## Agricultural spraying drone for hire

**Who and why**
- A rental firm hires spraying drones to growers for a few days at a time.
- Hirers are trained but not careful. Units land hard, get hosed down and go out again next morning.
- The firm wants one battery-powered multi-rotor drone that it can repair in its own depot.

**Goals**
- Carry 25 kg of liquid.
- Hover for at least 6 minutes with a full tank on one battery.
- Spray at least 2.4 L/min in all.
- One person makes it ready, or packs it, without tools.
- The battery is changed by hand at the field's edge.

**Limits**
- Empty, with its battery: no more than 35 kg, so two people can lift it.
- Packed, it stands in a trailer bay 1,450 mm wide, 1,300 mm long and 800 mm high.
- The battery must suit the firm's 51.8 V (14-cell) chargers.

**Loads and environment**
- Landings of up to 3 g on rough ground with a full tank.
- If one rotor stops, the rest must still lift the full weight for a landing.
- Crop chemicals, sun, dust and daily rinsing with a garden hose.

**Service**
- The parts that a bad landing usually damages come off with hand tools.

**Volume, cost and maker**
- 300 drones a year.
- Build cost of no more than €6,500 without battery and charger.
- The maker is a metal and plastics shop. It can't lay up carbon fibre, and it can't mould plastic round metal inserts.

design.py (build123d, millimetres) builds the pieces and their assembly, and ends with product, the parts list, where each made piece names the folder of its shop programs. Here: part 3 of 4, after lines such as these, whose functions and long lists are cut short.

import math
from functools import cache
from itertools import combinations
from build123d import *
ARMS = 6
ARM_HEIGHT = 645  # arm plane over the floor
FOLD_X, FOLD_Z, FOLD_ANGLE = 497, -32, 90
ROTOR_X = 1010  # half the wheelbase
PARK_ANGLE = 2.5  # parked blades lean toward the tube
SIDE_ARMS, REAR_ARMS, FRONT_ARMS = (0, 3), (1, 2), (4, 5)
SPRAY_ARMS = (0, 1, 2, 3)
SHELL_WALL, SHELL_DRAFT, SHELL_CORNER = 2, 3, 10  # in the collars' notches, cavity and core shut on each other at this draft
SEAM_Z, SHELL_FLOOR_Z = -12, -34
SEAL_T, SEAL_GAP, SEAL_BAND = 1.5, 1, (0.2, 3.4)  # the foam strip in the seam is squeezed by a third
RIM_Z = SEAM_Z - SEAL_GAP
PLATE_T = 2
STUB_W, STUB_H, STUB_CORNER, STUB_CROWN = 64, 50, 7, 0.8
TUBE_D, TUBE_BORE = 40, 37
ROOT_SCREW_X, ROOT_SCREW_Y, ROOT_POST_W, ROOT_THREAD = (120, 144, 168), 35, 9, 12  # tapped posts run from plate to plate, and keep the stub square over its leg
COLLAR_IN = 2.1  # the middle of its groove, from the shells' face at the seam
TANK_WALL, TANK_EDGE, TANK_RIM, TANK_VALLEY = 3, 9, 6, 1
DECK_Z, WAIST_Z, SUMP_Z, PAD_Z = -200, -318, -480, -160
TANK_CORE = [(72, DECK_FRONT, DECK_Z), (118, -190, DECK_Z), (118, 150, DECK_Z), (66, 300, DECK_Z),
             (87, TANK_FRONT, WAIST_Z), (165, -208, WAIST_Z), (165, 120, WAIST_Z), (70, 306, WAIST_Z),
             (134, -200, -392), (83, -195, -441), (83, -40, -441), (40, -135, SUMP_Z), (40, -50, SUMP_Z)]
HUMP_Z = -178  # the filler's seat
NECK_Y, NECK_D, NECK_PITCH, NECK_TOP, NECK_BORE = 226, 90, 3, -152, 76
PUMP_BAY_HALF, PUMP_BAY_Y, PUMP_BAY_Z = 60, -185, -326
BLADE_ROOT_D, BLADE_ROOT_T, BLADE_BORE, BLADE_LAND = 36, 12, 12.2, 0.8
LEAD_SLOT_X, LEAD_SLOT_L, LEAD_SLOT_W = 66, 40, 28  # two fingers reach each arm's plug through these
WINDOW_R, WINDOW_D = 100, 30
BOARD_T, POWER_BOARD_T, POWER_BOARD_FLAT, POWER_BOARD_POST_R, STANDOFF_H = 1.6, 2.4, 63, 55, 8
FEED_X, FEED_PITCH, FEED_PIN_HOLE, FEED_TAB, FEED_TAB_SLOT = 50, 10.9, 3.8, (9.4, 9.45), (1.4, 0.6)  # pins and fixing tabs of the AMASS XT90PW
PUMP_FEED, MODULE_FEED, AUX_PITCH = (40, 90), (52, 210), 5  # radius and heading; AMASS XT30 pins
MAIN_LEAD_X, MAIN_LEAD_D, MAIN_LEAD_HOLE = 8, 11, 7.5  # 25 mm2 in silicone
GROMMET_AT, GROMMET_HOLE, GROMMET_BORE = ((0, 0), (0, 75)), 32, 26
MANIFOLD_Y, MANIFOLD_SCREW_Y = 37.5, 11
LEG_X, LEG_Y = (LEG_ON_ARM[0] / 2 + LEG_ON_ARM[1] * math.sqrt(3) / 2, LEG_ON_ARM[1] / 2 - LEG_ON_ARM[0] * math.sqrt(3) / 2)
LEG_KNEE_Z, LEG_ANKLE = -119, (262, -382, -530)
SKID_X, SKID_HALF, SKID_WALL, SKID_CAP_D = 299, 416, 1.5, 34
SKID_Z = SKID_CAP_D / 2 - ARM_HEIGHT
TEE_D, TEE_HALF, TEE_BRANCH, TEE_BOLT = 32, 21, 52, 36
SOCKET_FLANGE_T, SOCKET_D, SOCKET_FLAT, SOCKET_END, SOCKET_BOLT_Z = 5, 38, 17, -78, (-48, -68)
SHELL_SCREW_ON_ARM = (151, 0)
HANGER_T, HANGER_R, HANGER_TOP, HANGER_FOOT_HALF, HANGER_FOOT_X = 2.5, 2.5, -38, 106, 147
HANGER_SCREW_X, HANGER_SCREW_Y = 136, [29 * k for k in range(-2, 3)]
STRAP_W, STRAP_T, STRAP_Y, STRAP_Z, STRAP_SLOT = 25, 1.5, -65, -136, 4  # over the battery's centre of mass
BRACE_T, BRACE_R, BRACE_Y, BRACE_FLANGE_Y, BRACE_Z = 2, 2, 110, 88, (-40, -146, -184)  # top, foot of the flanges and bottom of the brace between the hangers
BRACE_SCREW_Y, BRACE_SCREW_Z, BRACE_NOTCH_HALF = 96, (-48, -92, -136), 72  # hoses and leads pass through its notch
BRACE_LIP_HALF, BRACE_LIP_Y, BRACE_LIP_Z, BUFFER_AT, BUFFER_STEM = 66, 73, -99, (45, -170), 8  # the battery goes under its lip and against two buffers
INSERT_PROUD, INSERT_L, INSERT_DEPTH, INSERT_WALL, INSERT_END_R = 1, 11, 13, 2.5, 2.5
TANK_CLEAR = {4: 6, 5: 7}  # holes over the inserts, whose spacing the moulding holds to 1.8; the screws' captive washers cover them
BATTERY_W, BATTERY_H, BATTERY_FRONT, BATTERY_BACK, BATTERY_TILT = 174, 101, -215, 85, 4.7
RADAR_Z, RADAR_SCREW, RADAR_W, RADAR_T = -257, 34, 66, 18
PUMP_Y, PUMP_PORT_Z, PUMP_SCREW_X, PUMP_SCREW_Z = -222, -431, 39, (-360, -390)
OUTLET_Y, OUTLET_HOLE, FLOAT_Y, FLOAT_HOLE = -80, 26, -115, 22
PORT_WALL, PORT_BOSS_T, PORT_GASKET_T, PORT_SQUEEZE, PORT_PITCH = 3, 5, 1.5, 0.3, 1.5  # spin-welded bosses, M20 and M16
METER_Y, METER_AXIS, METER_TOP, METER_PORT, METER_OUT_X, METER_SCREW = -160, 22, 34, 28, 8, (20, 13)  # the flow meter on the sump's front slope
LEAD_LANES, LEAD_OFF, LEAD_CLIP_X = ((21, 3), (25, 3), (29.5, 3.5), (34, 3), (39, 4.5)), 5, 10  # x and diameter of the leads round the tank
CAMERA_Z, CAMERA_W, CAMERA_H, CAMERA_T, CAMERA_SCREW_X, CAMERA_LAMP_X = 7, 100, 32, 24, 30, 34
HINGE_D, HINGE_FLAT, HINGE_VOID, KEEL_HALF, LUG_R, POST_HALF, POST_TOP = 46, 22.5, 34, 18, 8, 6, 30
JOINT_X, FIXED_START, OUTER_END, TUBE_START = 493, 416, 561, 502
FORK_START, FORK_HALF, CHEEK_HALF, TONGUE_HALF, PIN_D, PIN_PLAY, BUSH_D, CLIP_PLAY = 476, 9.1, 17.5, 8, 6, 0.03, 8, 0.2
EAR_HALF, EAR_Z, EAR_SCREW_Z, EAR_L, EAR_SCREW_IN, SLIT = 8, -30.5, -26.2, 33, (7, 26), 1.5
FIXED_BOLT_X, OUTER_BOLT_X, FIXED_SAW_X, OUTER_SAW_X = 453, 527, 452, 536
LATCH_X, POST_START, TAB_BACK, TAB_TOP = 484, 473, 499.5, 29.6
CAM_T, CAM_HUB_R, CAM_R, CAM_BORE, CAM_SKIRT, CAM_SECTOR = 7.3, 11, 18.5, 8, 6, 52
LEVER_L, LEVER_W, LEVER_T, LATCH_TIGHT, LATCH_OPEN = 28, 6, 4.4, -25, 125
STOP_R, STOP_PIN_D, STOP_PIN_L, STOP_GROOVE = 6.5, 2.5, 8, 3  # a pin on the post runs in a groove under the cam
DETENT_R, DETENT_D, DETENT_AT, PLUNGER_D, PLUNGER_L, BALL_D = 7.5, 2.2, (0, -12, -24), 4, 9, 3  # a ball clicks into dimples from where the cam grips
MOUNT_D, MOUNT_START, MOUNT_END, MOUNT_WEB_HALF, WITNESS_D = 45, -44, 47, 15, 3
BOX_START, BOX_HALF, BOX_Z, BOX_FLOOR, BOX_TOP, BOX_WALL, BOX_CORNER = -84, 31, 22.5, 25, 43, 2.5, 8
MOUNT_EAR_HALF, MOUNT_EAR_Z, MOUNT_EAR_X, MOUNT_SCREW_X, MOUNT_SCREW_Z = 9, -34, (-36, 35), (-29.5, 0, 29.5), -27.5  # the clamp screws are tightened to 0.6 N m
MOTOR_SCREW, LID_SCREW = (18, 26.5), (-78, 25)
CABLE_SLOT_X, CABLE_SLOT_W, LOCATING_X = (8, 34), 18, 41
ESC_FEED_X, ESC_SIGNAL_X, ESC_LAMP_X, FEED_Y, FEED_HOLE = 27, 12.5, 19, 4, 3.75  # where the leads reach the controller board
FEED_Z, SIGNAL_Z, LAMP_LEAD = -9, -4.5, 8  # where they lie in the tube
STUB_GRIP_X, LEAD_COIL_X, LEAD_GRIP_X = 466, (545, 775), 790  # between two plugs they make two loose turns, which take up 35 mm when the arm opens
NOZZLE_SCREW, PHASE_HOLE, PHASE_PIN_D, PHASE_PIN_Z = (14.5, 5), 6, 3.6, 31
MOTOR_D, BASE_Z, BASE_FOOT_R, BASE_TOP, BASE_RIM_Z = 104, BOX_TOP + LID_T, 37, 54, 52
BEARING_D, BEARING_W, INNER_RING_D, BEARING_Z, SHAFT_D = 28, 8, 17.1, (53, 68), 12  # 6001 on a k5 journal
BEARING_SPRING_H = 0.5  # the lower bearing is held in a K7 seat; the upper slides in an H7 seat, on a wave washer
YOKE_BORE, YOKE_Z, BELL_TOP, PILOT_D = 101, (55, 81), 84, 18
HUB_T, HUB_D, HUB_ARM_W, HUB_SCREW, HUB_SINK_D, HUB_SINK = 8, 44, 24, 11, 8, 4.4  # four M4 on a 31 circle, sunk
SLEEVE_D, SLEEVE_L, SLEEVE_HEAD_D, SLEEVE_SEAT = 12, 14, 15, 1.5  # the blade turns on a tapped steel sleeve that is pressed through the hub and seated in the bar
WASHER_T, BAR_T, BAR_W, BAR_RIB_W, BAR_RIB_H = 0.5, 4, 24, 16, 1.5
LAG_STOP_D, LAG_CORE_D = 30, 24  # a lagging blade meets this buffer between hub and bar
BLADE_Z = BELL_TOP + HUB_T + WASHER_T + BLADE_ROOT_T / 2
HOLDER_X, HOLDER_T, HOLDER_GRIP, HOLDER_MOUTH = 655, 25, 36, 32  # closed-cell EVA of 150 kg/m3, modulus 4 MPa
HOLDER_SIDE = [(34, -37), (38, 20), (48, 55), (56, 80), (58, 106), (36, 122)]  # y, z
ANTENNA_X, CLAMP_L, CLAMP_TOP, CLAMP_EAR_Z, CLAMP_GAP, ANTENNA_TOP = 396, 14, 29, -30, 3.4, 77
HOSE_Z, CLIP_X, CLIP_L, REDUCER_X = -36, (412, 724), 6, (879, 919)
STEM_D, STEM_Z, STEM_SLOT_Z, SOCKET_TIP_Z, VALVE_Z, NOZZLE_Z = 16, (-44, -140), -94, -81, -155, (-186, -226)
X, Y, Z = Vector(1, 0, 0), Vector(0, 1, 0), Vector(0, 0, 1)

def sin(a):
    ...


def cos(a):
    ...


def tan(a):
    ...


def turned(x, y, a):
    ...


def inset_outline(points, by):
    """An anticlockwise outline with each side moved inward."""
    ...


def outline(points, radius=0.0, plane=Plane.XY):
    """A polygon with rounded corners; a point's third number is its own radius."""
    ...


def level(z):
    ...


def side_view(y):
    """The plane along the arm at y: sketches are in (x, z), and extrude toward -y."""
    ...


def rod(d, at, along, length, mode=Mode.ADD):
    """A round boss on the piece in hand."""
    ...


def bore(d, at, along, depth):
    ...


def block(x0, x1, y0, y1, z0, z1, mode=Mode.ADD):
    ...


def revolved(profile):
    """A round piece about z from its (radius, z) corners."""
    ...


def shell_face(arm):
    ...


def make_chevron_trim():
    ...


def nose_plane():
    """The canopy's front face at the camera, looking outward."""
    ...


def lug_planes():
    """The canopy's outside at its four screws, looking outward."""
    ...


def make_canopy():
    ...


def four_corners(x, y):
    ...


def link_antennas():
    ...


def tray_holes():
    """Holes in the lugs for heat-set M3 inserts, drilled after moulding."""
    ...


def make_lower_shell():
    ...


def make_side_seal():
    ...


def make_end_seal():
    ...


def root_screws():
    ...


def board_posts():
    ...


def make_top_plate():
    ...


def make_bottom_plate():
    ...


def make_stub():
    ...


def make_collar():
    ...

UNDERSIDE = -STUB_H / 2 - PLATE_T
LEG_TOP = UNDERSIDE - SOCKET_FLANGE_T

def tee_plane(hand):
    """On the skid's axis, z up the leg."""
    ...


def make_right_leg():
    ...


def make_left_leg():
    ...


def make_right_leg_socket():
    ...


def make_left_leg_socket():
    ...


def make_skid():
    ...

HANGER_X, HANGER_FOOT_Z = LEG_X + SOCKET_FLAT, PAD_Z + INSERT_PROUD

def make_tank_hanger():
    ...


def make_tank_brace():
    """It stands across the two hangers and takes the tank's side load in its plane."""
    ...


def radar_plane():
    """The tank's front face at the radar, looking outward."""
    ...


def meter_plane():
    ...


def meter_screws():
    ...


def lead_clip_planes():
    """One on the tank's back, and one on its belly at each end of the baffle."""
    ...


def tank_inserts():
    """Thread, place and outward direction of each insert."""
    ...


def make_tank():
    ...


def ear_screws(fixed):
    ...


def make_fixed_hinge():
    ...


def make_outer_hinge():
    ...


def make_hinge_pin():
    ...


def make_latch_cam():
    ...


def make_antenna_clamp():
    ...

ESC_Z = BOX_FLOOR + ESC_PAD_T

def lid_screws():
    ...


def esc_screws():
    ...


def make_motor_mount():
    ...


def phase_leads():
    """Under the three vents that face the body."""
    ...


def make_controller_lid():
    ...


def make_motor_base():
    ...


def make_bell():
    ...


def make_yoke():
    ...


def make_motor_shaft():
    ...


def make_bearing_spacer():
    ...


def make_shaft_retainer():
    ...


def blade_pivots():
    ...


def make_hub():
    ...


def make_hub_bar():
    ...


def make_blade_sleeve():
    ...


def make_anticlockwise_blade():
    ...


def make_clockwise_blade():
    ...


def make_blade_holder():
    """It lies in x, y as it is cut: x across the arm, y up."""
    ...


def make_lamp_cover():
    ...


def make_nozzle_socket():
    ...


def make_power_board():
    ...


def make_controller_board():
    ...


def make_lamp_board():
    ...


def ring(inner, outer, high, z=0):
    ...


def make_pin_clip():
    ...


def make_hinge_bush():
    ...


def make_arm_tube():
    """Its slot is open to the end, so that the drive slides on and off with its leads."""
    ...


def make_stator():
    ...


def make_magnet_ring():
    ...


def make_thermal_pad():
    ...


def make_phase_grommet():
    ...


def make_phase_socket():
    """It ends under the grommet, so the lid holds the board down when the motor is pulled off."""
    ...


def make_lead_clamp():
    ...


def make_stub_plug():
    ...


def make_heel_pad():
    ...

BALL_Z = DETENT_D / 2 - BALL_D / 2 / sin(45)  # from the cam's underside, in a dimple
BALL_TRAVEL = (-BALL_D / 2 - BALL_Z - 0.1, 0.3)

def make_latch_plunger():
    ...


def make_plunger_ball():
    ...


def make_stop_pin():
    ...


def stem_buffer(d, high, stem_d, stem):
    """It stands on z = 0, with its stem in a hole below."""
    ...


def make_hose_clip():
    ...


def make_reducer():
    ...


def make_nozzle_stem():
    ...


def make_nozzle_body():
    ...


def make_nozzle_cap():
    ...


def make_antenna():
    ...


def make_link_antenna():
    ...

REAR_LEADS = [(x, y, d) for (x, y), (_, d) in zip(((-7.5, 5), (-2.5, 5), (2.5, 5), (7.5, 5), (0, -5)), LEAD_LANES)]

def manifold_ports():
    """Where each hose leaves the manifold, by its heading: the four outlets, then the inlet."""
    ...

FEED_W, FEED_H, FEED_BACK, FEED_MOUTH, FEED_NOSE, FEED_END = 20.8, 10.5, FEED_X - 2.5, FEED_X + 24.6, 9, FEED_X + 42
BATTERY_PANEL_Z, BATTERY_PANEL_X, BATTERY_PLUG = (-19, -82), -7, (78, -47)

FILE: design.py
@cache
def make_battery_strap():
    """Webbing over the battery and through both hangers: a sewn-in toggle behind the right one, a cam buckle and a pull tail behind the left."""
    top, w, web, half = DECK_Z + BATTERY_H - 1.6, BATTERY_W / 2 - 1.5, HANGER_X + HANGER_T, STRAP_W / 2
    under = [(web + 4, STRAP_Z - STRAP_T / 2), (HANGER_X - 3, STRAP_Z - STRAP_T / 2), (w - 2.4, top)]
    over = [(w - 1.7, top + STRAP_T), (HANGER_X - 2.3, STRAP_Z + STRAP_T / 2), (web + 4, STRAP_Z + STRAP_T / 2)]
    band = outline([*under, *[(-x, z) for x, z in (*under[::-1], *over[::-1])], *over], plane=side_view(0))
    buckle = outline([(-web, STRAP_Z - 6), (-web, STRAP_Z + 6), (-web - 12, STRAP_Z + 6, 3), (-web - 28, STRAP_Z + 3), (-web - 28, STRAP_Z - 6)], plane=side_view(0))
    with BuildPart() as strap:
        extrude(band, half, both=True)
        block(web, web + 3, -half - 3, half + 3, STRAP_Z - 8, STRAP_Z + 8)
        extrude(buckle, half + 3, both=True)
        block(-web - 62, -web - 28, -half, half, STRAP_Z - STRAP_T / 2, STRAP_Z + STRAP_T / 2)
    return strap.part


@cache
def make_pump():
    """About its axis, z from its ports; the foot faces +y."""
    foot, top = PUMP_BAY_Y - INSERT_PROUD - PUMP_Y, PUMP_BAY_Z - 12 - PUMP_PORT_Z
    motor = revolved([(0, 22), (26, 22), (32, 30), (32, 34), (29, 34), (29, top, 4), (0, top)])
    head = revolved([(1.5, 1), (1.5, 2.6), (4.5, 2.6, 1.5), (4.5, 0), (0, 0), (0, 1)])
    with BuildPart() as pump:
        add(motor)
        with BuildSketch(level(32)):
            with PolarLocations(29.5, 12, -90):
                Rectangle(4, 3)
        extrude(amount=top - 38)
        with BuildSketch(side_view(foot)):
            with Locations((0, 12)):
                RectangleRounded(94, top - 16, 6, align=(Align.CENTER, Align.MIN))
        extrude(amount=4)
        block(-24, 24, 0, foot, 34, top - 8)
        with BuildSketch(level(-20)):
            RectangleRounded(48, 48, 5)
        extrude(amount=44)
        with BuildSketch(level(-20)):
            RectangleRounded(42, 42, 5)
        extrude(amount=-13)
        block(-16, 16, -16, 16, -38, -33)
        rod(17, (-46, 0, 0), X, 92)
        for s in (1, -1):
            bore(9, (s * 46, 0, 0), -X * s, 20)
            add(facing((s * PUMP_SCREW_X, foot - 4, 20), -Y) * head)
            for z in PUMP_SCREW_Z:
                bore(TANK_CLEAR[4], (s * PUMP_SCREW_X, foot, z - PUMP_PORT_Z), -Y, 4)
        bore(40.2, (0, 0, 40), Z, 40.2)
        bore(8.1, (0, 0, 0), Z, 40)
        bore(6, (-46, 0, 0), X, 92)
    return pump.part


@cache
def make_pump_rotor():
    return revolved([(0, 14.1), (4, 14.1), (4, 40.1), (20, 40.1), (20, 80.1), (0, 80.1)])


@cache
def make_port_collar():
    with BuildPart() as collar:
        with BuildSketch():
            RegularPolygon(13, 12)
            Circle(8.5, mode=Mode.SUBTRACT)
        extrude(amount=15)
    return collar.part


ELBOW_RUN, ELBOW_LEG = 27, 30


@cache
def make_elbow():
    """Its spigot goes into the port at z = 0; the hose leaves toward +x."""
    with BuildPart() as elbow:
        rod(9, (0, 0, 0), -Z, 10)
        rod(20, (0, 0, 0), Z, ELBOW_RUN)
        with Locations((0, 0, ELBOW_RUN)):
            Sphere(10)
        rod(19, (0, 0, ELBOW_RUN), X, ELBOW_LEG - 4)
        rod(15, (0, 0, ELBOW_RUN), X, ELBOW_LEG)
        rod(20, (ELBOW_LEG - 2.5, 0, ELBOW_RUN), X, 2.5)  # the collet's release ring
        block(0, 15, -3, 3, 7, ELBOW_RUN)
        rod(8, (0, 0, 11), X, 20)
        bore(6, (0, 0, -10), Z, ELBOW_RUN + 13)
        bore(7, (ELBOW_LEG, 0, ELBOW_RUN), -X, ELBOW_LEG)
    return elbow.part


@cache
def make_flow_meter():
    with BuildPart() as meter:
        with BuildSketch(level(INSERT_PROUD)):
            RectangleRounded(2 * METER_SCREW[0] + 12, 2 * METER_SCREW[1] + 12, 6)
            with Locations(*meter_screws()):
                Circle(TANK_CLEAR[4] / 2, mode=Mode.SUBTRACT)
        extrude(amount=4)
        rod(30, (0, 0, INSERT_PROUD), Z, METER_TOP - INSERT_PROUD)
        ports = (((0, 0, METER_AXIS), -X), ((METER_OUT_X, 0, METER_AXIS), -Y))
        for at, along in ports:
            rod(13, at, along, METER_PORT)
        for at, along in ports:
            bore(7, Vector(at) - along * 10, along, METER_PORT + 10)
    return meter.part


OUTLET_DROP = 18


def port_thread(hole):
    return hole - 2 * PORT_WALL


PORT_FACE = PORT_SQUEEZE - PORT_BOSS_T - PORT_GASKET_T  # where a fitting's collar presses on its gasket


@cache
def port_boss(hole):
    """Its flange is spun onto the sump; its spigot ends flush with the floor."""
    r, thread_r = hole / 2, port_thread(hole) / 2
    return revolved([(thread_r, -PORT_BOSS_T), (r + 4, -PORT_BOSS_T), (r + 4, 0), (r - 0.1, 0), (r - 0.1, TANK_WALL), (thread_r, TANK_WALL)])


@cache
def make_outlet():
    r, collar = port_thread(OUTLET_HOLE) / 2, PORT_FACE - 3
    body = revolved([(0, 40), (r - 1, 40), (r - 1, TANK_WALL), (r, TANK_WALL), (r, PORT_FACE), (r + 5, PORT_FACE), (r + 5, collar), (9, collar), (9, -OUTLET_DROP - 9), (0, -OUTLET_DROP - 9)])
    with BuildPart() as outlet:
        add(body)
        rod(16, (0, 0, -OUTLET_DROP), -X, 24)
        bore(8, (0, 0, -OUTLET_DROP - 4), Z, OUTLET_DROP + 40)
        bore(7, (0, 0, -OUTLET_DROP), -X, 24)
        for z in (10, 19, 28):
            for along in (X, Y):
                bore(5, along * -12 + Z * z, along, 24)
    return outlet.part


@cache
def port_seal(hole):
    return ring(port_thread(hole) + 0.2, port_thread(hole) + 9, PORT_GASKET_T, PORT_FACE - PORT_SQUEEZE / 2)


@cache
def make_level_switch():
    r = port_thread(FLOAT_HOLE) / 2
    body = revolved([(0, 44), (r - 1, 44), (r - 1, 22), (3.5, 22), (3.5, TANK_WALL), (r, TANK_WALL), (r, PORT_FACE), (r + 5, PORT_FACE), (r + 5, PORT_FACE - 2), (0, PORT_FACE - 2)])
    with BuildPart() as switch:
        add(body)
        with BuildSketch(level(PORT_FACE - 6)):
            RegularPolygon(r + 0.5, 6, major_radius=False)
        extrude(amount=4)
    return switch.part


CAP_SKIRT, CAP_SEAT, CAP_GASKET_T = 16, 2, 2.5  # the gasket is squeezed by a fifth, straight onto the neck
STRAINER_RIM_D, STRAINER_RIM_T = 81, 1.5


@cache
def make_filler_neck():
    """Origin at its mouth; the flange is spun onto the tank."""
    r, hole, seat = NECK_D / 2, NECK_BORE / 2, HUMP_Z - NECK_TOP
    step = STRAINER_RIM_D / 2 + 0.25
    return revolved([(hole, -STRAINER_RIM_T - 0.3), (step, -STRAINER_RIM_T - 0.3), (step, 0), (r, 0), (r, seat + 3), (r + 4, seat + 3), (r + 4, seat), (hole + 2.7, seat), (hole + 2.7, seat - 5), (hole, seat - 5)])


@cache
def make_filler_cap():
    r = NECK_D / 2
    blank = revolved([(r, -CAP_SKIRT), (r + 4, -CAP_SKIRT), (r + 4, CAP_SEAT + 3, 2), (10, CAP_SEAT + 3), (9, CAP_SEAT + 9), (1, CAP_SEAT + 9), (1, CAP_SEAT), (r, CAP_SEAT)])
    with BuildPart() as cap:
        add(blank)
        with BuildSketch(level(-CAP_SKIRT)):
            with PolarLocations(r + 4, 12):
                Circle(2.5)
        extrude(amount=CAP_SKIRT + 3)
    return cap.part


@cache
def make_strainer():
    r = NECK_BORE / 2 - 0.5
    return revolved([(r - 1.5, STRAINER_RIM_T), (STRAINER_RIM_D / 2, STRAINER_RIM_T), (STRAINER_RIM_D / 2, 0), (r, 0), (r - 6, -70), (0, -70), (0, -69), (r - 7, -69)])


# ================================================================ putting it together
BODY = Pos(0, 0, ARM_HEIGHT)
FOLD = Pos(FOLD_X, 0, FOLD_Z) * Rot(0, FOLD_ANGLE, 0) * Pos(-FOLD_X, 0, -FOLD_Z)
places, bodies, joins, joints, stops, followers, drives, cables, order = {}, {"frame": []}, [], [], [], [], [], [], []


def point(frame, p):
    return [round(v, 3) for v in (frame * Pos(Vector(p))).position]


def way(frame, v):
    return [round(c, 5) for c in ((frame * Pos(Vector(v))).position - frame.position).normalized()]


def facing(at, out, x=None):
    """A place at a point, its z pointing out."""
    return Plane(at, x_dir=x, z_dir=out).location

class Bench:
    """Places copies in one frame and on one body, and notes the steps of assembly."""

    def __init__(self, frame, body="frame", steps=None):
        self.frame, self.body, self.steps = frame, body, [] if steps is None else steps

    def on(self, body, frame=None):
        return Bench(frame or self.frame, body, self.steps)

    def copy(self, piece, place=Location()):
        places.setdefault(piece, []).append(self.frame * place)
        name = f"{piece}-{len(places[piece])}"
        bodies.setdefault(self.body, []).append(name)
        return name

    def step(self, names, side=None, travel=0, **more):
        self.steps.append({"put": names, **({"from": way(self.frame, side), "travel": travel} if side else {}), **more})

    def put(self, piece, place=Location(), side=None, travel=0, joined=None, **more):
        name = self.copy(piece, place)
        self.step([name], side, travel, **more)
        if joined:
            joins.append([name, *joined])
        return name

    def screws(self, piece, spots, out, travel):
        names = [self.copy(piece, facing(at, out)) for at in spots]
        self.step(names, out, travel)
        return names

    def group(self, name, other, side, travel):
        self.steps.append({"group": name, "steps": other.steps})
        self.step(["@" + name], side, travel)


def route(frame, corners, radius, body="frame"):
    """A cable's points: straight runs between these corners, and arcs of that radius round them."""
    corners, through = [Vector(c) for c in corners], []
    ways = [(b - a).normalized() for a, b in zip(corners, corners[1:])]
    for corner, a, b in zip(corners[1:], ways, ways[1:]):
        if run := radius * tan(a.get_angle(b) / 2):
            through += [(corner - a * run, a), (corner + b * run, b)]
    through = [(corners[0], ways[0]), *through, (corners[-1], ways[-1])]
    return [[body, point(frame, p), way(frame, v)] for k, (p, v) in enumerate(through) if not k or (p - through[k - 1][0]).length > 1.5]


def cable(d, finish, *parts):
    cables.append({"d": d, "finish": finish, "through": [p for part in parts for p in part]})


def build_stub(k):
    """One stub with its collar, fixed hinge half and latch."""
    bench = Bench(BODY * Rot(0, 0, 60 * k))
    stub = bench.put("Stub")
    bench.put("Collar", Pos(shell_face(k) - COLLAR_IN, 0, 0), X, 320, (stub, "press"))
    if k in SIDE_ARMS:
        bench.put("Antenna clamp", Pos(ANTENNA_X, 0, 0), X, 95, (stub, "clamp"))
        bench.screws("Antenna clamp screw", [(ANTENNA_X, EAR_HALF, CLAMP_EAR_Z + 3.2)], Y, 25)
        bench.put("Antenna", Pos(ANTENNA_X, 0, CLAMP_TOP), Z, 15)
    else:
        bench.put("Blanking plug", Pos(ANTENNA_X, 0, TUBE_D / 2), Z, 10, (stub, "press"))
    if k in SPRAY_ARMS:
        bench.put("Hose clip", Pos(CLIP_X[0], 0, 0), X, 75, (stub, "clamp"))
    fixed = bench.put("Fixed hinge", Location(), X, 70, (stub, "clamp"))
    clamp_socket(bench, FIXED_BOLT_X, ear_screws(True))
    pad = bench.put("Heel pad", Location(), -Z, 25, (fixed, "glue"))
    latch, detent, seat = f"latch {k + 1}", f"detent {k + 1}", Vector(LATCH_X - DETENT_R, 0, POST_TOP)
    pin = bench.put("Stop pin", Pos(LATCH_X + STOP_R, 0, POST_TOP + STOP_GROOVE - 0.5 - STOP_PIN_L), Z, 12, (fixed, "press"))
    plunger, ball = bench.copy("Latch plunger", Pos(seat)), bench.on(detent).copy("Plunger ball", Pos(seat + Z * BALL_Z))
    bench.step([plunger, ball], Z, 12)
    joins.append([plunger, fixed, "press"])
    cam = bench.on(latch).put("Latch cam", Pos(LATCH_X, 0, POST_TOP), Z, 15)
    washer = bench.put("Latch spring", Pos(LATCH_X, 0, POST_TOP + CAM_T), Z, 10)
    bench.screws("Latch screw", [(LATCH_X, 0, POST_TOP)], Z, 25)
    joints.append({"name": latch, "type": "hinge", "on": "frame", "moves": latch, "at": point(bench.frame, (LATCH_X, 0, POST_TOP)), "axis": [0, 0, 1],
                   "range": [LATCH_TIGHT, LATCH_OPEN], "holds_by": [washer, cam]})
    joints.append({"name": detent, "type": "slide", "on": "frame", "moves": detent, "at": point(bench.frame, seat), "axis": [0, 0, 1], "range": list(BALL_TRAVEL)})
    followers.append({"joint": detent, "between": [ball, cam], "toward": 1})
    stops.extend({"joint": latch, "at": a, "between": [cam, pin]} for a in (LATCH_TIGHT, LATCH_OPEN))
    return bench, fixed, cam, pad


def clamp_socket(bench, bolt_x, ears):
    bench.screws("Cross bolt", [(bolt_x, HINGE_FLAT, 0)], Y, 60)
    bench.screws("Lock nut", [(bolt_x, -HINGE_FLAT, 0)], -Y, 12)
    bench.screws("Hinge clamp screw", [(x, EAR_HALF, EAR_SCREW_Z) for x in ears], Y, 35)


def build_motor(k, frame):
    arm, rotor = f"arm {k + 1}", f"rotor {k + 1}"
    bench, top = Bench(frame, arm), Bench(frame, rotor)
    base = bench.put("Motor base")
    bell = top.put("Bell")
    shaft = top.put("Motor shaft", Location(), Z, 40, (bell, "press"))
    yoke = top.put("Yoke", Location(), -Z, 35, (bell, "glue"))
    magnets = top.put("Magnet ring", Location(), -Z, 30, (yoke, "glue"))
    for z, side in zip(BEARING_Z, (-Z, Z)):
        outer, inner = bench.copy("Bearing outer ring", Pos(0, 0, z)), bench.on(rotor).copy("Bearing inner ring", Pos(0, 0, z))
        bench.step([outer, inner], side, 20)
        joins.append([inner, shaft, "press"])
        if side == -Z:
            joins.append([outer, base, "press"])
            bench.on(rotor).put("Bearing spacer", Location(), Z, 20)
            bench.put("Bearing spring", Pos(0, 0, BEARING_Z[1] - BEARING_SPRING_H), Z, 15)
    stator = bench.put("Stator", Location(), Z, 50, (base, "glue"))
    bench.group(f"bell {k + 1}", top, Z, 35)
    turning = bench.on(rotor)
    turning.put("Shaft retainer", Location(), -Z, 12)
    turning.screws("Retainer screw", [(0, 0, BEARING_Z[0] - 2)], -Z, 20)
    # With a full tank a rotor hovers at 2,900 rpm on 3.8 N m and lifts 98 N; it lifts 184 N at 3,950 rpm on 7.2 N m.
    drives.append({"joint": rotor, "by": [stator, magnets], "rated": 4, "peak": 8.5, "speed": 26000, "brake": False})
    return bench


def build_arm(k):
    """One outer arm with its controller and motor, hanging as it is folded."""
    arm, frame = f"arm {k + 1}", BODY * Rot(0, 0, 60 * k) * FOLD
    bench, drive = Bench(frame, arm), Bench(frame * Pos(ROTOR_X, 0, 0), arm)
    mount = drive.put("Motor mount")
    pad = drive.put("Thermal pad", Location(), Z, 25, (mount, "glue"))
    card = Bench(drive.frame, arm)
    board = card.put("Controller board", Pos(0, 0, ESC_Z), joined=(pad, "glue"))
    for x, y in phase_leads():
        card.put("Phase socket", Pos(x, y), Z, 20, (board, "solder"))
    drive.group(f"controller {k + 1}", card, Z, 25)
    drive.screws("Board screw", [(x, y, ESC_Z + BOARD_T) for x, y in esc_screws()], Z, 30)
    cap = Bench(drive.frame, arm)
    lid = cap.put("Controller lid")
    for x, y in phase_leads():
        cap.put("Phase grommet", Pos(x, y, BOX_TOP), Z, 10, (lid, "press"))
    drive.group(f"lid {k + 1}", cap, Z, 10)  # lid, cable slot and lamp cover are bedded in non-setting sealant, which isn't drawn
    drive.screws("Lid screw", [(x, y, BASE_Z) for x, y in lid_screws()], Z, 20)
    drive.group(f"motor {k + 1}", build_motor(k, drive.frame), Z, 30)
    drive.screws("Motor screw", [(x, y, BOX_Z) for x, y in four_corners(*MOTOR_SCREW)], -Z, 70)
    tube = bench.put("Arm tube")
    if k in SPRAY_ARMS:
        bench.put("Hose clip", Pos(CLIP_X[1], 0, 0), -X, 235, (tube, "clamp"))
    outer = bench.put("Outer hinge", Location(), -X, 70, (tube, "clamp"))
    clamp_socket(bench, OUTER_BOLT_X, ear_screws(False))
    for s in (1, -1):
        bench.put("Hinge bush", facing((FOLD_X, s * TONGUE_HALF, FOLD_Z), Y * s), Y * s, 25, (outer, "press"))
    bench.put("Lead clamp", Location(), X, 280, (tube, "press"))  # closed round the controller's leads, once their plugs are through the tube
    bench.group(f"drive {k + 1}", drive, X, 140)
    joins.append([mount, tube, "clamp"])
    end, lamp = bench.on(arm, drive.frame), Bench(drive.frame * facing((MOUNT_END, 0, 0), X, -Z), arm)
    end.screws("Mount clamp screw", [(x, MOUNT_EAR_HALF, MOUNT_SCREW_Z) for x in MOUNT_SCREW_X], Y, 40)
    cover = lamp.put("Red lamp cover" if k in REAR_ARMS else "Green lamp cover")
    lamp.put("Lamp board", Pos(0, 0, -BOARD_T), -Z, 18, (cover, "glue"))
    end.group(f"lamp {k + 1}", lamp, X, 20)
    end.screws("Locating screw", [(LOCATING_X, MOUNT_D / 2, 0)], Y, 15)
    return bench, outer


def fit_nozzle(bench):
    socket = bench.put("Nozzle socket", Location(), -Z, 10)
    bench.screws("Nozzle screw", [(x, y, MOUNT_EAR_Z - 10) for x, y in four_corners(*NOZZLE_SCREW)], -Z, 55)
    stem = bench.put("Nozzle stem", Location(), -Z, 45, (socket, "glue"))
    body = bench.copy("Nozzle body")
    bench.step([body, bench.copy("Nozzle cap")], -Z, 22)
    joins.append([body, stem, "clamp"])
    bench.put("Reducer", facing((REDUCER_X[0] - ROTOR_X, 0, HOSE_Z), X), -Z, 20)  # it hangs in the hose


HOLDER_LIFT = 86  # up the tube, until the blades' tips are out of the slot
HOLDER_OFF = Vector(ARM_HEIGHT + FOLD_Z + FOLD_X - HOLDER_X - HOLDER_T / 2 - 0.5, -420, 0)  # pulled off the hanging arm and laid on the ground
BLADE_SWING = 210  # until the flat shank meets the buffer on the hub


def fit_propeller(k, bench):
    rotor, hand = f"rotor {k + 1}", 2 * (k % 2) - 1
    hub_top, pivots, aside = BELL_TOP + HUB_T, blade_pivots(), Bench(bench.frame, rotor)
    bar_top = hub_top + SLEEVE_L + BAR_T
    hub = aside.put("Hub", Pos(0, 0, BELL_TOP))
    for x, y in pivots:
        aside.put("Blade sleeve", Pos(x, y, hub_top), -Z, 30, (hub, "press"))
    bench.group(f"hub {k + 1}", aside, Z, 10)
    bench.screws("Hub screw", [(x, y, hub_top - HUB_SINK) for x, y in four_corners(HUB_SCREW, HUB_SCREW)], Z, 20)
    core, buffer = (bench.copy(piece, Pos(0, 0, hub_top)) for piece in ("Buffer core", "Blade buffer"))
    bench.step([core, buffer], Z, 20)
    joins.append([core, hub, "press"])
    spread = {}
    for side, (x, y) in zip("ab", pivots[::-hand]):  # the second blade's leading edge lies over the first's trailing edge
        name, s = f"blade {k + 1}{side}", math.copysign(1, y)
        bench.put("Blade washer", Pos(x, y, hub_top), Z, 20)
        piece = bench.on(name).put("Anticlockwise blade" if hand > 0 else "Clockwise blade", Pos(x, y, BLADE_Z) * Rot(0, 0, 180 + s * PARK_ANGLE), Z, 30)
        washer = bench.put("Blade washer", Pos(x, y, BLADE_Z + BLADE_ROOT_T / 2), Z, 10)
        bench.put("Blade spring", Pos(x, y, BLADE_Z + BLADE_ROOT_T / 2 + WASHER_T), Z, 10)
        spread[name] = 90 + PARK_ANGLE
        joints.append({"name": name, "type": "hinge", "on": rotor, "moves": name, "at": point(bench.frame, (x, y, BLADE_Z)), "axis": way(bench.frame, Z * -s),
                       "range": [0, BLADE_SWING], "holds_by": [washer, piece], "after": {f"fold {k + 1}": FOLD_ANGLE}})
        stops.append({"joint": name, "at": BLADE_SWING, "between": [piece, buffer]})
    bench.put("Hub bar", Pos(0, 0, hub_top + SLEEVE_L), Z, 10)
    bench.screws("Blade bolt", [(x, y, bar_top) for x, y in pivots], Z, 30)
    joints.append({"name": rotor, "type": "hinge", "on": f"arm {k + 1}", "moves": rotor, "at": point(bench.frame, (0, 0, BEARING_Z[1])), "axis": way(bench.frame, Z * hand),
                   "after": {f"fold {k + 1}": FOLD_ANGLE, **spread}})
    holder = f"holder {k + 1}"
    foam = bench.on(holder).put("Blade holder", facing((HOLDER_X - ROTOR_X - HOLDER_T / 2, 0, 0), X, Y),
                                path=[[length * v for v in way(bench.frame, out)] for out, length in ((-X, HOLDER_LIFT), (-Y, 130))])
    joints.append({"name": holder, "type": "slide", "on": "frame", "moves": holder, "at": point(bench.frame, (HOLDER_X - ROTOR_X, 0, 0)), "axis": way(bench.frame, HOLDER_OFF),
                   "range": [0, HOLDER_OFF.length], "loose": True, "holds_by": [foam, f"Arm tube-{k + 1}"]})


PUMP_OUT = Vector(0, -sin(35), cos(35))


def build_tank():
    bench = Bench(BODY)
    tank = bench.put("Tank")
    for d, at, out in tank_inserts():
        bench.put("Hanger insert" if d == 5 else "Tank insert", facing(at, out), out, INSERT_L + 3, (tank, "press"))  # set hot
    for piece, y in (("Outlet", OUTLET_Y), ("Level switch", FLOAT_Y)):
        port = Pos(0, y, SUMP_Z)
        bench.put(piece + " boss", port, -Z, 15, (tank, "weld"))
        bench.put(piece + " seal", port, -Z, 15)
        bench.put(piece, port, -Z, 60)
    radar = bench.on("frame", BODY * radar_plane().location * Pos(0, 0, INSERT_PROUD))
    radar.put("Radar", Location(), Z, 10)
    radar.screws("Tank screw", [(x, y, 4) for x, y in four_corners(RADAR_SCREW, RADAR_SCREW)], Z, 35)
    pump = bench.on("frame", BODY * Pos(0, PUMP_Y, PUMP_PORT_Z))
    case, rotor = pump.copy("Pump"), pump.on("pump").copy("Pump rotor")
    pump.step([case, rotor, *[pump.copy("Port collar", facing(X * s * 31, X * s)) for s in (1, -1)]], -Y, 90)
    bench.screws("Tank screw", [(s * PUMP_SCREW_X, PUMP_BAY_Y - INSERT_PROUD - 4, z) for s in (1, -1) for z in PUMP_SCREW_Z], -Y, 95)
    for s, hose in ((1, -Z), (-1, PUMP_OUT)):
        pump.put("Elbow", facing(X * s * 46, X * s, hose), X * s, 15, (case, "press"))  # the port's collet grips its stem
    for piece, plane, spots in (("Flow meter", meter_plane(), meter_screws()), *[("Lead clip", p, [(LEAD_CLIP_X, 0)]) for p in lead_clip_planes()]):
        face = bench.on("frame", BODY * plane.location)
        face.put(piece, Location(), Z, 10)
        face.screws("Tank screw", [(x, y, INSERT_PROUD + 4) for x, y in spots], Z, 45)
    joints.append({"name": "pump", "type": "hinge", "on": "frame", "moves": "pump", "at": point(pump.frame, (0, 0, 60)), "axis": [0, 0, 1]})
    drives.append({"joint": "pump", "by": [case, rotor], "rated": 0.15, "peak": 0.4, "speed": 18000, "brake": False})
    neck = bench.on("frame", BODY * Pos(0, NECK_Y, NECK_TOP))
    neck.put("Filler neck", Location(), Z, 12, (tank, "weld"))
    neck.put("Strainer", Pos(0, 0, -STRAINER_RIM_T - 0.3), Z, 80)  # the cap's gasket holds its rim down
    lid = neck.on("cap")
    cap = lid.copy("Filler cap")
    lid.step([cap, lid.copy("Cap gasket", Pos(0, 0, CAP_SEAT - CAP_GASKET_T))], Z, 35)
    joints.append({"name": "cap", "type": "screw", "on": "frame", "moves": "cap", "at": point(neck.frame, (0, 0, 0)), "axis": [0, 0, 1], "pitch": NECK_PITCH, "range": [0, 2000], "comes_out": True})
    return bench


DECK = STUB_H / 2 + PLATE_T
BOARD_TOP = UNDERSIDE + STANDOFF_H + POWER_BOARD_T
AVIONICS = {"Flight controller": (0, 0, (72, 48, 15)), "Radio": (104, 270, (70, 52, 20, True)), "Bus hub": (118, 90, (50, 48, 14)),
            "Power module": (108, 210, (53, 34, 14)), "Position receiver": (108, 330, (56, 36, 14))}  # radius, heading, size


def build_body():
    bench = Bench(BODY, "frame", order)
    plate = bench.put("Bottom plate", Pos(0, 0, UNDERSIDE))
    for x, y in board_posts():
        bench.put("Standoff", Pos(x, y, UNDERSIDE), -Z, 12, (plate, "press"))
    halves = []
    for k in range(ARMS):
        stub, *half = build_stub(k)
        bench.group(f"stub {k + 1}", stub, Z, 50)
        halves.append(half)
    roots = [(k, x, turned(x, y, 60 * k)) for k in range(ARMS) for x, y in root_screws()]
    bench.screws("Plate screw", [(*p, UNDERSIDE) for k, x, p in roots if k in SIDE_ARMS or x == ROOT_SCREW_X[0]], -Z, 20)
    corners = [(hand, Rot(0, 0, a)) for a in (0, 180) for hand in (1, -1)]
    for hand, spin in corners:
        bench.put(("Right" if hand > 0 else "Left") + " leg socket", spin, -Z, 10)
    bench.screws("Socket screw", [(*p, LEG_TOP) for k, x, p in roots if k not in SIDE_ARMS and x > ROOT_SCREW_X[0]], -Z, 75)

    power = Bench(BODY)
    board = power.put("Power board", Pos(0, 0, BOARD_TOP - POWER_BOARD_T))
    for k in range(ARMS):
        power.put("Feed socket", Rot(0, 0, 60 * k) * Pos(0, 0, BOARD_TOP), Z, 15, (board, "solder"))
    bench.group("power board", power, Z, 55)
    bench.screws("Board screw", [(x, y, BOARD_TOP) for x, y in board_posts()], Z, 55)
    top = bench.put("Top plate", Pos(0, 0, STUB_H / 2), Z, 30)
    bench.screws("Plate screw", [(*p, DECK) for _, _, p in roots], Z, 20)

    # The shells keep off spray from above and from the side; the gaps round the leg sockets drain and vent them.
    lower = Bench(BODY)
    tray = lower.put("Lower shell")
    for _, at, along in tray_holes():
        lower.put("Canopy insert", facing(at + along * 0.05, -along), -along, 6, (tray, "press"))  # set hot
    for spin in (Rot(0, 0, 0), Rot(0, 0, 180)):
        for piece, place in (("End seal", Location()), ("Side seal", Location()), ("Side seal", Pos(0, 0, SEAL_T) * Rot(180, 0, 0))):
            lower.put(piece, spin * Pos(0, 0, RIM_Z) * place, Z, 20, (tray, "glue"))
    bench.group("lower shell", lower, -Z, 90)
    bench.screws("Shell screw", [(x, y, SHELL_FLOOR_Z) for x, y in four_corners(*turned(*SHELL_SCREW_ON_ARM, -60))], -Z, 15)
    for piece, (x, y) in zip(("Power grommet", "Sensor grommet"), GROMMET_AT):
        bench.put(piece, Pos(x, y, SHELL_FLOOR_Z), -Z, 20, (tray, "press"))
    bench.put("Manifold", Pos(0, MANIFOLD_Y, SHELL_FLOOR_Z), -Z, 15)
    bench.screws("Manifold screw", [(0, MANIFOLD_Y + s * MANIFOLD_SCREW_Y, SHELL_FLOOR_Z - 3) for s in (1, -1)], -Z, 30)

    for hand, spin in corners:
        bench.put(("Right" if hand > 0 else "Left") + " leg", spin, -Z, 55)
    for spin in (Rot(0, 0, 0), Rot(0, 0, 180)):
        side = bench.on("frame", BODY * spin)
        side.put("Tank hanger", Location(), X, 60)
        side.screws("Leg bolt", [(HANGER_X + HANGER_T, s * LEG_Y, z) for s in (1, -1) for z in SOCKET_BOLT_Z], X, 55)
        side.screws("Leg nut", [(LEG_X - SOCKET_FLAT, s * LEG_Y, z) for s in (1, -1) for z in SOCKET_BOLT_Z], -X, 15)
        tees = [side.on("frame", side.frame * Pos(0, y, 0) * tee_plane(1).location) for y in (0, -2 * LEG_ANKLE[1])]
        for tee in tees:
            tee.put("Tee", Location(), -Z, 45)
        skid = side.put("Skid", Pos(SKID_X, 0, SKID_Z) * Rot(0, -math.degrees(math.atan2(SKID_X - LEG_ANKLE[0], LEG_ANKLE[2] - SKID_Z)), 0), -Y, 2 * SKID_HALF)
        for tee in tees:
            tee.screws("Tee bolt", [(0, TEE_D / 2 + 0.5, z) for z in (0, TEE_BOLT)], Y, 50)
            tee.screws("Lock nut", [(0, -TEE_D / 2 - 0.5, z) for z in (0, TEE_BOLT)], -Y, 15)
        for s in (1, -1):
            side.put("Skid cap", facing((SKID_X, s * SKID_HALF, SKID_Z), Y * s), Y * s, 20, (skid, "press"))

    rear = Bench(BODY)
    brace = rear.put("Tank brace")
    for s in (1, -1):
        rear.put("Battery buffer", facing((s * BUFFER_AT[0], BRACE_Y - BRACE_T, BUFFER_AT[1]), -Y), -Y, 15, (brace, "press"))
    bench.group("brace", rear, -Z, 160)
    for s in (1, -1):
        bench.screws("Brace screw", [(s * (HANGER_X + HANGER_T), BRACE_SCREW_Y, z) for z in BRACE_SCREW_Z], X * s, 20)
        bench.screws("Leg nut", [(s * (HANGER_X - BRACE_T), BRACE_SCREW_Y, z) for z in BRACE_SCREW_Z], -X * s, 15)
    bench.group("tank", build_tank(), -Z, 100)
    bench.screws("Hanger screw", [(s * HANGER_SCREW_X, y, HANGER_FOOT_Z + HANGER_T) for s in (1, -1) for y in HANGER_SCREW_Y], Z, 20)
    bench.step([bench.copy("Link antenna", Pos(x, y, SHELL_FLOOR_Z)) for x, y in link_antennas()], -Z, 15)
    bench.screws("Antenna nut", [(x, y, SHELL_FLOOR_Z + SHELL_WALL) for x, y in link_antennas()], Z, 65)

    for k, (fixed, cam, pad) in enumerate(halves):
        root, fold = bench.on("frame", BODY * Rot(0, 0, 60 * k)), f"fold {k + 1}"
        arm, outer = build_arm(k)
        if k in SPRAY_ARMS:
            fit_nozzle(arm.on(arm.body, arm.frame * Pos(ROTOR_X, 0, 0)))
        root.group(f"arm {k + 1}", arm, X, 400)
        root.screws("Hinge pin", [(FOLD_X, CHEEK_HALF, FOLD_Z)], Y, 50)
        root.put("Pin clip", facing((FOLD_X, -CHEEK_HALF - CLIP_PLAY, FOLD_Z), -Y, Z), -Z, 15)
        # The arm's plugs are drawn through the stub and up through the top plate's slot; a split plug then shuts the stub round their leads.
        moves = ((X, FEED_NOSE + 1), (Z, FEED_H + 2.5), (-X, 23), (Z, 45))
        root.put("Feed plug", Pos(0, 0, BOARD_TOP), joined=(f"Feed socket-{k + 1}", "press"), path=[[length * v for v in way(root.frame, out)] for out, length in moves])
        root.put("Stub plug", Location(), X, 45, (f"Stub-{k + 1}", "press"))
        joints.append({"name": fold, "type": "hinge", "on": "frame", "moves": f"arm {k + 1}", "at": point(root.frame, (FOLD_X, 0, FOLD_Z)), "axis": way(root.frame, -Y),
                       "range": [0, FOLD_ANGLE], "after": {f"latch {k + 1}": LATCH_OPEN}, "holds_by": [cam, outer]})
        stops.extend({"joint": fold, "at": a, "between": [outer, other]} for a, other in ((0, pad), (FOLD_ANGLE, fixed)))
        fit_propeller(k, bench.on(f"rotor {k + 1}", arm.frame * Pos(ROTOR_X, 0, 0)))

    for piece, (r, heading, _) in AVIONICS.items():
        bench.put(piece, Rot(0, 0, heading) * Pos(r, 0, DECK), Z, 20, (top, "glue"))  # on adhesive damping pads, which aren't drawn
    canopy = Bench(BODY)
    shell = canopy.put("Canopy")
    canopy.put("Chevron trim", Location(), Z, 25, (shell, "glue"))
    nose = canopy.on("frame", BODY * nose_plane().location)
    nose.step([nose.copy("Camera"), *[nose.copy("Headlamp", Pos(s * CAMERA_LAMP_X, 0, CAMERA_T - 2)) for s in (1, -1)]], Z, 10)
    nose.screws("Camera screw", [(s * CAMERA_SCREW_X, 0, -SHELL_WALL) for s in (1, -1)], -Z, 12)
    bench.group("canopy", canopy, Z, 70)
    for lug in lug_planes():
        bench.screws("Canopy screw", [lug.origin], lug.z_dir, 15)

    # The battery slides in nose up, until its tail is under the brace's lip and on the buffers; its foot then drops into the tank's recess.
    pack = bench.on("frame", BODY * Pos(0, BATTERY_FRONT, DECK_Z + BATTERY_H))
    battery = pack.copy("Battery")
    panels = [pack.copy(piece, facing((BATTERY_PANEL_X, 0, z), -Y, X)) for piece, z in zip(("Battery keypad", "Battery service panel"), BATTERY_PANEL_Z)]
    pack.step([battery, *panels], -Y, 380, turn={"at": point(BODY, (0, BATTERY_BACK, DECK_Z)), "axis": [-1, 0, 0], "angle": BATTERY_TILT})
    pack.put("Battery plug", Pos(BATTERY_PLUG[0], 0, BATTERY_PLUG[1]), -Y, 20, (battery, "press"))
    joins.extend([panel, battery, "glue"] for panel in panels)
    bench.put("Battery strap", Pos(0, STRAP_Y, 0), in_place="threaded")  # it stays threaded: its buckle slackens it to change the battery, and its tail draws it tight


# ================================================================ cables and hoses
# The sensors' leads, and every run inside the arms and the body
HOSE_LOOP, LEAD_TURNS = 43, 2
HOSE_BEND = 44  # round the heel of the folded arm
RED_LEAD, BLACK_LEAD, HOSE, CLEAR_HOSE = "red rubber", "black rubber", "#77787a plastic", "#d8d8da plastic"


def arm_frames(k):
    root = BODY * Rot(0, 0, 60 * k)
    return root, root * FOLD, root * FOLD * Pos(ROTOR_X, 0, 0), f"arm {k + 1}"


def loose_turns(frame, y, z, body):
    """A lead's slack, wound about the tube's axis."""
    start, end = LEAD_COIL_X
    n, through = 4 * LEAD_TURNS, []
    for k in range(n + 1):
        a, b = turned(y, z, 90 * k)
        ahead = (end - start, -b * math.pi * n / 2, a * math.pi * n / 2) if 0 < k < n else X
        through.append([body, point(frame, (start + (end - start) * k / n, a, b)), way(frame, ahead)])
    return through


def wire_arm(k):
    # A braided sleeve covers the three leads where they cross the fold; it isn't drawn
    root, folded, drive, arm = arm_frames(k)
    plug_z, port_z = BOARD_TOP + FEED_H / 2, DECK + 7.5

    def outboard(y, z, x, radius):
        return [*route(folded, [(TUBE_START - 1, y, z), (OUTER_BOLT_X + 5, y, z)], 0, arm), *loose_turns(folded, y, z, arm),
                *route(folded, [(LEAD_GRIP_X + 6, y, z), (ROTOR_X + x, y, z), (ROTOR_X + x, y, ESC_Z)], radius, arm)]

    for s, colour in ((1, BLACK_LEAD), (-1, RED_LEAD)):
        y, pin = s * FEED_Y, s * FEED_PITCH / 2
        cable(4.5, colour, route(root, [(FEED_END, pin, plug_z), (110, pin, plug_z), (200, y, FEED_Z), (JOINT_X, y, FEED_Z)], 200), outboard(y, FEED_Z, ESC_FEED_X, 16))
    length, width, _ = AVIONICS["Flight controller"][2]
    port = length / 2 if k in SIDE_ARMS else width / 2 / sin(60)
    cable(3, BLACK_LEAD, route(root, [(port, 0, port_z), (LEAD_SLOT_X, 0, port_z), (LEAD_SLOT_X, 0, 0), (110, 0, 0), (200, 0, SIGNAL_Z), (JOINT_X, 0, SIGNAL_Z)], 11),
          outboard(0, SIGNAL_Z, ESC_SIGNAL_X, 11))
    cable(2, BLACK_LEAD, route(drive, [(ESC_LAMP_X, 0, ESC_Z), (ESC_LAMP_X, 0, LAMP_LEAD), (MOUNT_END - BOARD_T, 0, LAMP_LEAD)], 7, arm))


def pipe_arm(k):
    root, folded, drive, arm = arm_frames(k)
    port = manifold_ports()[60 * k] + Vector(0, MANIFOLD_Y, SHELL_FLOOR_Z)
    x, y = turned(port.X, port.Y, -60 * k)
    bulge, bend_x = HOLDER_SIDE[0][1] - 16, FOLD_X + HOSE_Z - FOLD_Z - HOSE_BEND
    # The hose slides in its clips. Opening the arm takes 30 mm of it, out of the 45 that the loop under the shell holds.
    loop = [(x + 21, y, port.Z), (x + 28, y, port.Z - HOSE_LOOP), (x + 67, 0, port.Z - HOSE_LOOP), (x + 74, 0, port.Z)]
    cable(8, HOSE, route(root, [(x, y, port.Z), *loop, (205, 0, port.Z), (250, 0, HOSE_Z), (bend_x, 0, HOSE_Z)], 24),
          [["frame", point(root, (bend_x + HOSE_BEND * sin(50), 0, HOSE_Z - HOSE_BEND * (1 - cos(50)))), way(root, (cos(50), 0, -sin(50)))]],
          route(folded, [(FOLD_X + FOLD_Z - HOSE_Z + HOSE_BEND, 0, HOSE_Z), (HOLDER_X - 62, 0, HOSE_Z), (HOLDER_X - 8, 0, bulge), (HOLDER_X + 46, 0, HOSE_Z), (REDUCER_X[0] + 16, 0, HOSE_Z)], 60, arm))
    cable(6, HOSE, route(drive, [(REDUCER_X[1] - 14 - ROTOR_X, 0, HOSE_Z), (-52, 0, HOSE_Z), (0, 0, STEM_SLOT_Z - 8), (0, 0, STEM_Z[1] - 3)], 24, arm))


def pipe_tank():
    outlet, port, chin = Vector(-24, OUTLET_Y, SUMP_Z - OUTLET_DROP), Vector(46 + ELBOW_RUN, PUMP_Y, PUMP_PORT_Z), meter_plane().from_local_coords
    meter, low = chin((-METER_PORT, 0, METER_AXIS)), chin((METER_OUT_X, -2 * METER_PORT, METER_AXIS))
    cable(10, CLEAR_HOSE, route(BODY, [outlet, outlet - X * 68, meter - X * 64, meter], 31.5))
    cable(10, CLEAR_HOSE, route(BODY, [chin((METER_OUT_X, -METER_PORT, METER_AXIS)), low, (low.X, -50, low.Z - 2), (port.X, -50, low.Z - 2), (port.X, port.Y, low.Z), port - Z * ELBOW_LEG], 31))
    start, inlet = Vector(-port.X, port.Y, port.Z), manifold_ports()[230]
    end = inlet + Vector(0, MANIFOLD_Y, SHELL_FLOOR_Z)
    cable(8, CLEAR_HOSE, route(BODY, [start + PUMP_OUT * ELBOW_LEG, start + PUMP_OUT * 138, (-158, -212, -285), (-167, -169, -215), (-138, -128, -160), (-106, -100, -118), (-92, -70, -62),
                                      end + Vector(inlet.X, inlet.Y) * 2, end], 28))


def round_the_tank(lane):
    """Corners from the rear grommet, past the filler and through the clips to the sump, for one of five leads that run side by side."""
    x, (dx, dy, _) = LEAD_LANES[lane][0], REAR_LEADS[lane]
    side = inset_outline([(0, DECK_Z), *[TANK_CORE[k][1:] for k in (11, 12, 7, 3)]], -LEAD_OFF)
    sump, waist, deck = (Vector(x, *p) for p in side[2:])
    return [(dx, GROMMET_AT[1][1] + dy, -52 - 3 * lane), (x - 5, 150, -72 - 2 * lane), (x + 46, 190, -110), (x + 46, 256, -140), (x + 20, deck.Y, -172), deck + (waist - deck) * 0.2, waist, sump]

def wire_body():
    top_of = lambda piece, along=0: Vector(*turned(AVIONICS[piece][0] + along, 0, AVIONICS[piece][1]), DECK + AVIONICS[piece][2][2])
    plug = Vector(BATTERY_W / 2 + 8, BATTERY_FRONT, DECK_Z + BATTERY_H + BATTERY_PLUG[1])
    for s, colour in ((1, BLACK_LEAD), (-1, RED_LEAD)):
        x, y, z = s * MAIN_LEAD_X, -92 + 8 * s, plug.Z - 6 * s
        cable(MAIN_LEAD_D, colour, route(BODY, [(plug.X, plug.Y, z), (plug.X, y, z), (plug.X, y, -70), (x, 0, -70), (x, 0, BOARD_TOP - POWER_BOARD_T)], 3 * MAIN_LEAD_D))
    feed, port_z = Vector(*turned(MODULE_FEED[0], 0, MODULE_FEED[1]), BOARD_TOP), DECK + 7
    inlet = top_of("Power module", -AVIONICS["Power module"][2][0] / 2)
    cable(4, RED_LEAD, route(BODY, [feed, (feed.X, feed.Y, port_z), (inlet.X, inlet.Y, port_z)], 13))
    for piece, (x, y) in (("Power module", (-26, -14)), ("Position receiver", (26, -14)), ("Bus hub", (0, 16)), ("Radio", (0, -16))):
        a, b = top_of(piece, 6 - AVIONICS[piece][2][0] / 2), top_of("Flight controller") + Vector(x, y)
        cable(3, BLACK_LEAD, route(BODY, [a, (a.X, a.Y, 58), (b.X, b.Y, 58), b], 10))
    nose, radio = nose_plane().origin, top_of("Radio", AVIONICS["Radio"][2][0] / 2)
    cable(3.5, BLACK_LEAD, route(BODY, [nose, (0, -168, nose.Z), (0, -168, DECK + 10), (0, radio.Y, DECK + 10)], 12))
    for k, side in zip(SIDE_ARMS, (8, -8)):
        root, end = arm_frames(k)[0], top_of("Position receiver", -12) + Vector(*turned(0, side, 330))
        x, over = (LEAD_SLOT_X + 8) * cos(60 * k), [(-30, -44, 50), (40, -52, 50)] if k else []
        cable(2.5, BLACK_LEAD, route(BODY, [point(Rot(0, 0, 60 * k), (ANTENNA_X, 0, CLAMP_TOP - 2)), (ANTENNA_X * cos(60 * k), 0, 7), (x, 0, 7), (x, 0, 50), *over, (end.X, end.Y, 50), end], 8.5))
    for x, y in link_antennas():
        s, inner = math.copysign(1, x), top_of("Radio", -AVIONICS["Radio"][2][0] / 2).Y
        window = turned(WINDOW_R, 0, 90 - 60 * s)
        cable(2.5, BLACK_LEAD, route(BODY, [(x, y, SHELL_FLOOR_Z + 2), (x, y, 0), (*window, 0), (*window, 46), (s * 48, -20, 46), (s * 13, inner + 17, DECK + 10), (s * 13, inner, DECK + 10)], 8.5))
    hub, drop = top_of("Bus hub", -AVIONICS["Bus hub"][2][0] / 2), GROMMET_AT[1][1] + 5
    down = lambda lane: [(REAR_LEADS[lane][0], hub.Y, port_z), (REAR_LEADS[lane][0], drop, port_z), *round_the_tank(lane)]
    chin, radar = meter_plane().from_local_coords, radar_plane().from_local_coords((0, -RADAR_W / 2 - 4, 10))
    cable(3, BLACK_LEAD, route(BODY, [*down(0), (21, -90, -487), (21, FLOAT_Y, -504), (0, FLOAT_Y, -504), (0, FLOAT_Y, SUMP_Z + PORT_FACE - 6)], 10))
    cable(3, BLACK_LEAD, route(BODY, [*down(1), (28, -137, -486), chin((28, 0, 10)), chin((15, 0, 10))], 10))
    cable(3.5, BLACK_LEAD, route(BODY, [*down(2), (33, -137, -486), (33, -198, -448), (33, -198, -331), (0, radar.Y, -331), radar], 12))
    feed, motor = Vector(*turned(PUMP_FEED[0], 0, PUMP_FEED[1]), BOARD_TOP), Vector(29, PUMP_Y, PUMP_PORT_Z + 62)
    cable(3, BLACK_LEAD, route(BODY, [*down(3), (38.5, -137, -486), (38.5, -198, -448), (38.5, -198, -395), (41, motor.Y, motor.Z + 12), motor + Z * 12], 10))
    cable(4.5, BLACK_LEAD, route(BODY, [feed, feed + Z * 22, (0, drop - 10, feed.Z + 22), *round_the_tank(4),
                                        (44, -137, -486), (44, -198, -448), (44, -198, -412), (44.5, motor.Y, motor.Z), motor], 14.5))


def lay_cables():
    wire_body()
    pipe_tank()
    for k in range(ARMS):
        wire_arm(k)
    for k in SPRAY_ARMS:
        pipe_arm(k)


def made(piece, material, finish, **more):
    return {piece: {"folder": piece.lower().replace(" ", "_"), "material": material, "finish": finish, **more}}


def unit(piece, name, finish, material, grams, **more):
    return {piece: {"bought": name, "finish": finish, "material": material, "grams": grams, **more}}


def thread(male, d, pitch, start, end):
    return {"male": male, "d": d, "pitch": pitch, "from": list(start), "to": list(end)}


if __name__ == "__main__":
    build_body()
    lay_cables()
    assembly = Compound(children=[
        *[at * make_canopy() for at in places["Canopy"]],  # Canopy
        *[at * make_lower_shell() for at in places["Lower shell"]],  # Lower shell
        *[at * make_chevron_trim() for at in places["Chevron trim"]],  # Chevron trim
        *[at * make_top_plate() for at in places["Top plate"]],  # Top plate
        *[at * make_bottom_plate() for at in places["Bottom plate"]],  # Bottom plate
        *[at * make_stub() for at in places["Stub"]],  # Stub
        *[at * make_collar() for at in places["Collar"]],  # Collar
        *[at * make_right_leg_socket() for at in places["Right leg socket"]],  # Right leg socket
        *[at * make_left_leg_socket() for at in places["Left leg socket"]],  # Left leg socket
        *[at * make_right_leg() for at in places["Right leg"]],  # Right leg
        *[at * make_left_leg() for at in places["Left leg"]],  # Left leg
        *[at * make_skid() for at in places["Skid"]],  # Skid
        *[at * make_tank_hanger() for at in places["Tank hanger"]],  # Tank hanger
        *[at * make_tank_brace() for at in places["Tank brace"]],  # Tank brace
        *[at * make_tank() for at in places["Tank"]],  # Tank
        *[at * make_fixed_hinge() for at in places["Fixed hinge"]],  # Fixed hinge
        *[at * make_outer_hinge() for at in places["Outer hinge"]],  # Outer hinge
        *[at * make_hinge_pin() for at in places["Hinge pin"]],  # Hinge pin
        *[at * make_latch_cam() for at in places["Latch cam"]],  # Latch cam
        *[at * make_antenna_clamp() for at in places["Antenna clamp"]],  # Antenna clamp
        *[at * make_motor_mount() for at in places["Motor mount"]],  # Motor mount
        *[at * make_controller_lid() for at in places["Controller lid"]],  # Controller lid
        *[at * make_motor_base() for at in places["Motor base"]],  # Motor base
        *[at * make_bell() for at in places["Bell"]],  # Bell
        *[at * make_yoke() for at in places["Yoke"]],  # Yoke
        *[at * make_motor_shaft() for at in places["Motor shaft"]],  # Motor shaft
        *[at * make_bearing_spacer() for at in places["Bearing spacer"]],  # Bearing spacer
        *[at * make_shaft_retainer() for at in places["Shaft retainer"]],  # Shaft retainer
        *[at * make_hub() for at in places["Hub"]],  # Hub
        *[at * make_hub_bar() for at in places["Hub bar"]],  # Hub bar
        *[at * make_blade_sleeve() for at in places["Blade sleeve"]],  # Blade sleeve
        *[at * make_side_seal() for at in places["Side seal"]],  # Side seal
        *[at * make_end_seal() for at in places["End seal"]],  # End seal
        *[at * make_anticlockwise_blade() for at in places["Anticlockwise blade"]],  # Anticlockwise blade
        *[at * make_clockwise_blade() for at in places["Clockwise blade"]],  # Clockwise blade
        *[at * make_blade_holder() for at in places["Blade holder"]],  # Blade holder
        *[at * make_nozzle_socket() for at in places["Nozzle socket"]],  # Nozzle socket
        *[at * make_power_board() for at in places["Power board"]],  # Power board
        *[at * make_controller_board() for at in places["Controller board"]],  # Controller board
        *[at * make_lamp_board() for at in places["Lamp board"]],  # Lamp board
        *[at * make_lamp_cover() for at in places["Green lamp cover"]],  # Green lamp cover
        *[at * make_lamp_cover() for at in places["Red lamp cover"]],  # Red lamp cover
        *[at * make_pin_clip() for at in places["Pin clip"]],  # Pin clip
        *[at * make_hinge_bush() for at in places["Hinge bush"]],  # Hinge bush
        *[at * make_arm_tube() for at in places["Arm tube"]],  # Arm tube
        *[at * make_stator() for at in places["Stator"]],  # Stator
        *[at * make_magnet_ring() for at in places["Magnet ring"]],  # Magnet ring
        *[at * make_thermal_pad() for at in places["Thermal pad"]],  # Thermal pad
        *[at * make_phase_grommet() for at in places["Phase grommet"]],  # Phase grommet
        *[at * make_phase_socket() for at in places["Phase socket"]],  # Phase socket
        *[at * make_lead_clamp() for at in places["Lead clamp"]],  # Lead clamp
        *[at * make_stub_plug() for at in places["Stub plug"]],  # Stub plug
        *[at * make_heel_pad() for at in places["Heel pad"]],  # Heel pad
        *[at * make_stop_pin() for at in places["Stop pin"]],  # Stop pin
        *[at * make_latch_plunger() for at in places["Latch plunger"]],  # Latch plunger
        *[at * make_plunger_ball() for at in places["Plunger ball"]],  # Plunger ball
        *[at * ring(LAG_CORE_D, LAG_STOP_D, SLEEVE_L) for at in places["Blade buffer"]],  # Blade buffer
        *[at * stem_buffer(LAG_CORE_D, SLEEVE_L, PILOT_D + 0.04, 3.5) for at in places["Buffer core"]],  # Buffer core
        *[at * stem_buffer(20, BRACE_Y - BRACE_T - BATTERY_BACK, BUFFER_STEM + 0.4, 6) for at in places["Battery buffer"]],  # Battery buffer
        *[at * make_hose_clip() for at in places["Hose clip"]],  # Hose clip
        *[at * make_reducer() for at in places["Reducer"]],  # Reducer
        *[at * make_nozzle_stem() for at in places["Nozzle stem"]],  # Nozzle stem
        *[at * make_nozzle_body() for at in places["Nozzle body"]],  # Nozzle body
        *[at * make_nozzle_cap() for at in places["Nozzle cap"]],  # Nozzle cap
        *[at * make_antenna() for at in places["Antenna"]],  # Antenna
        *[at * make_link_antenna() for at in places["Link antenna"]],  # Link antenna
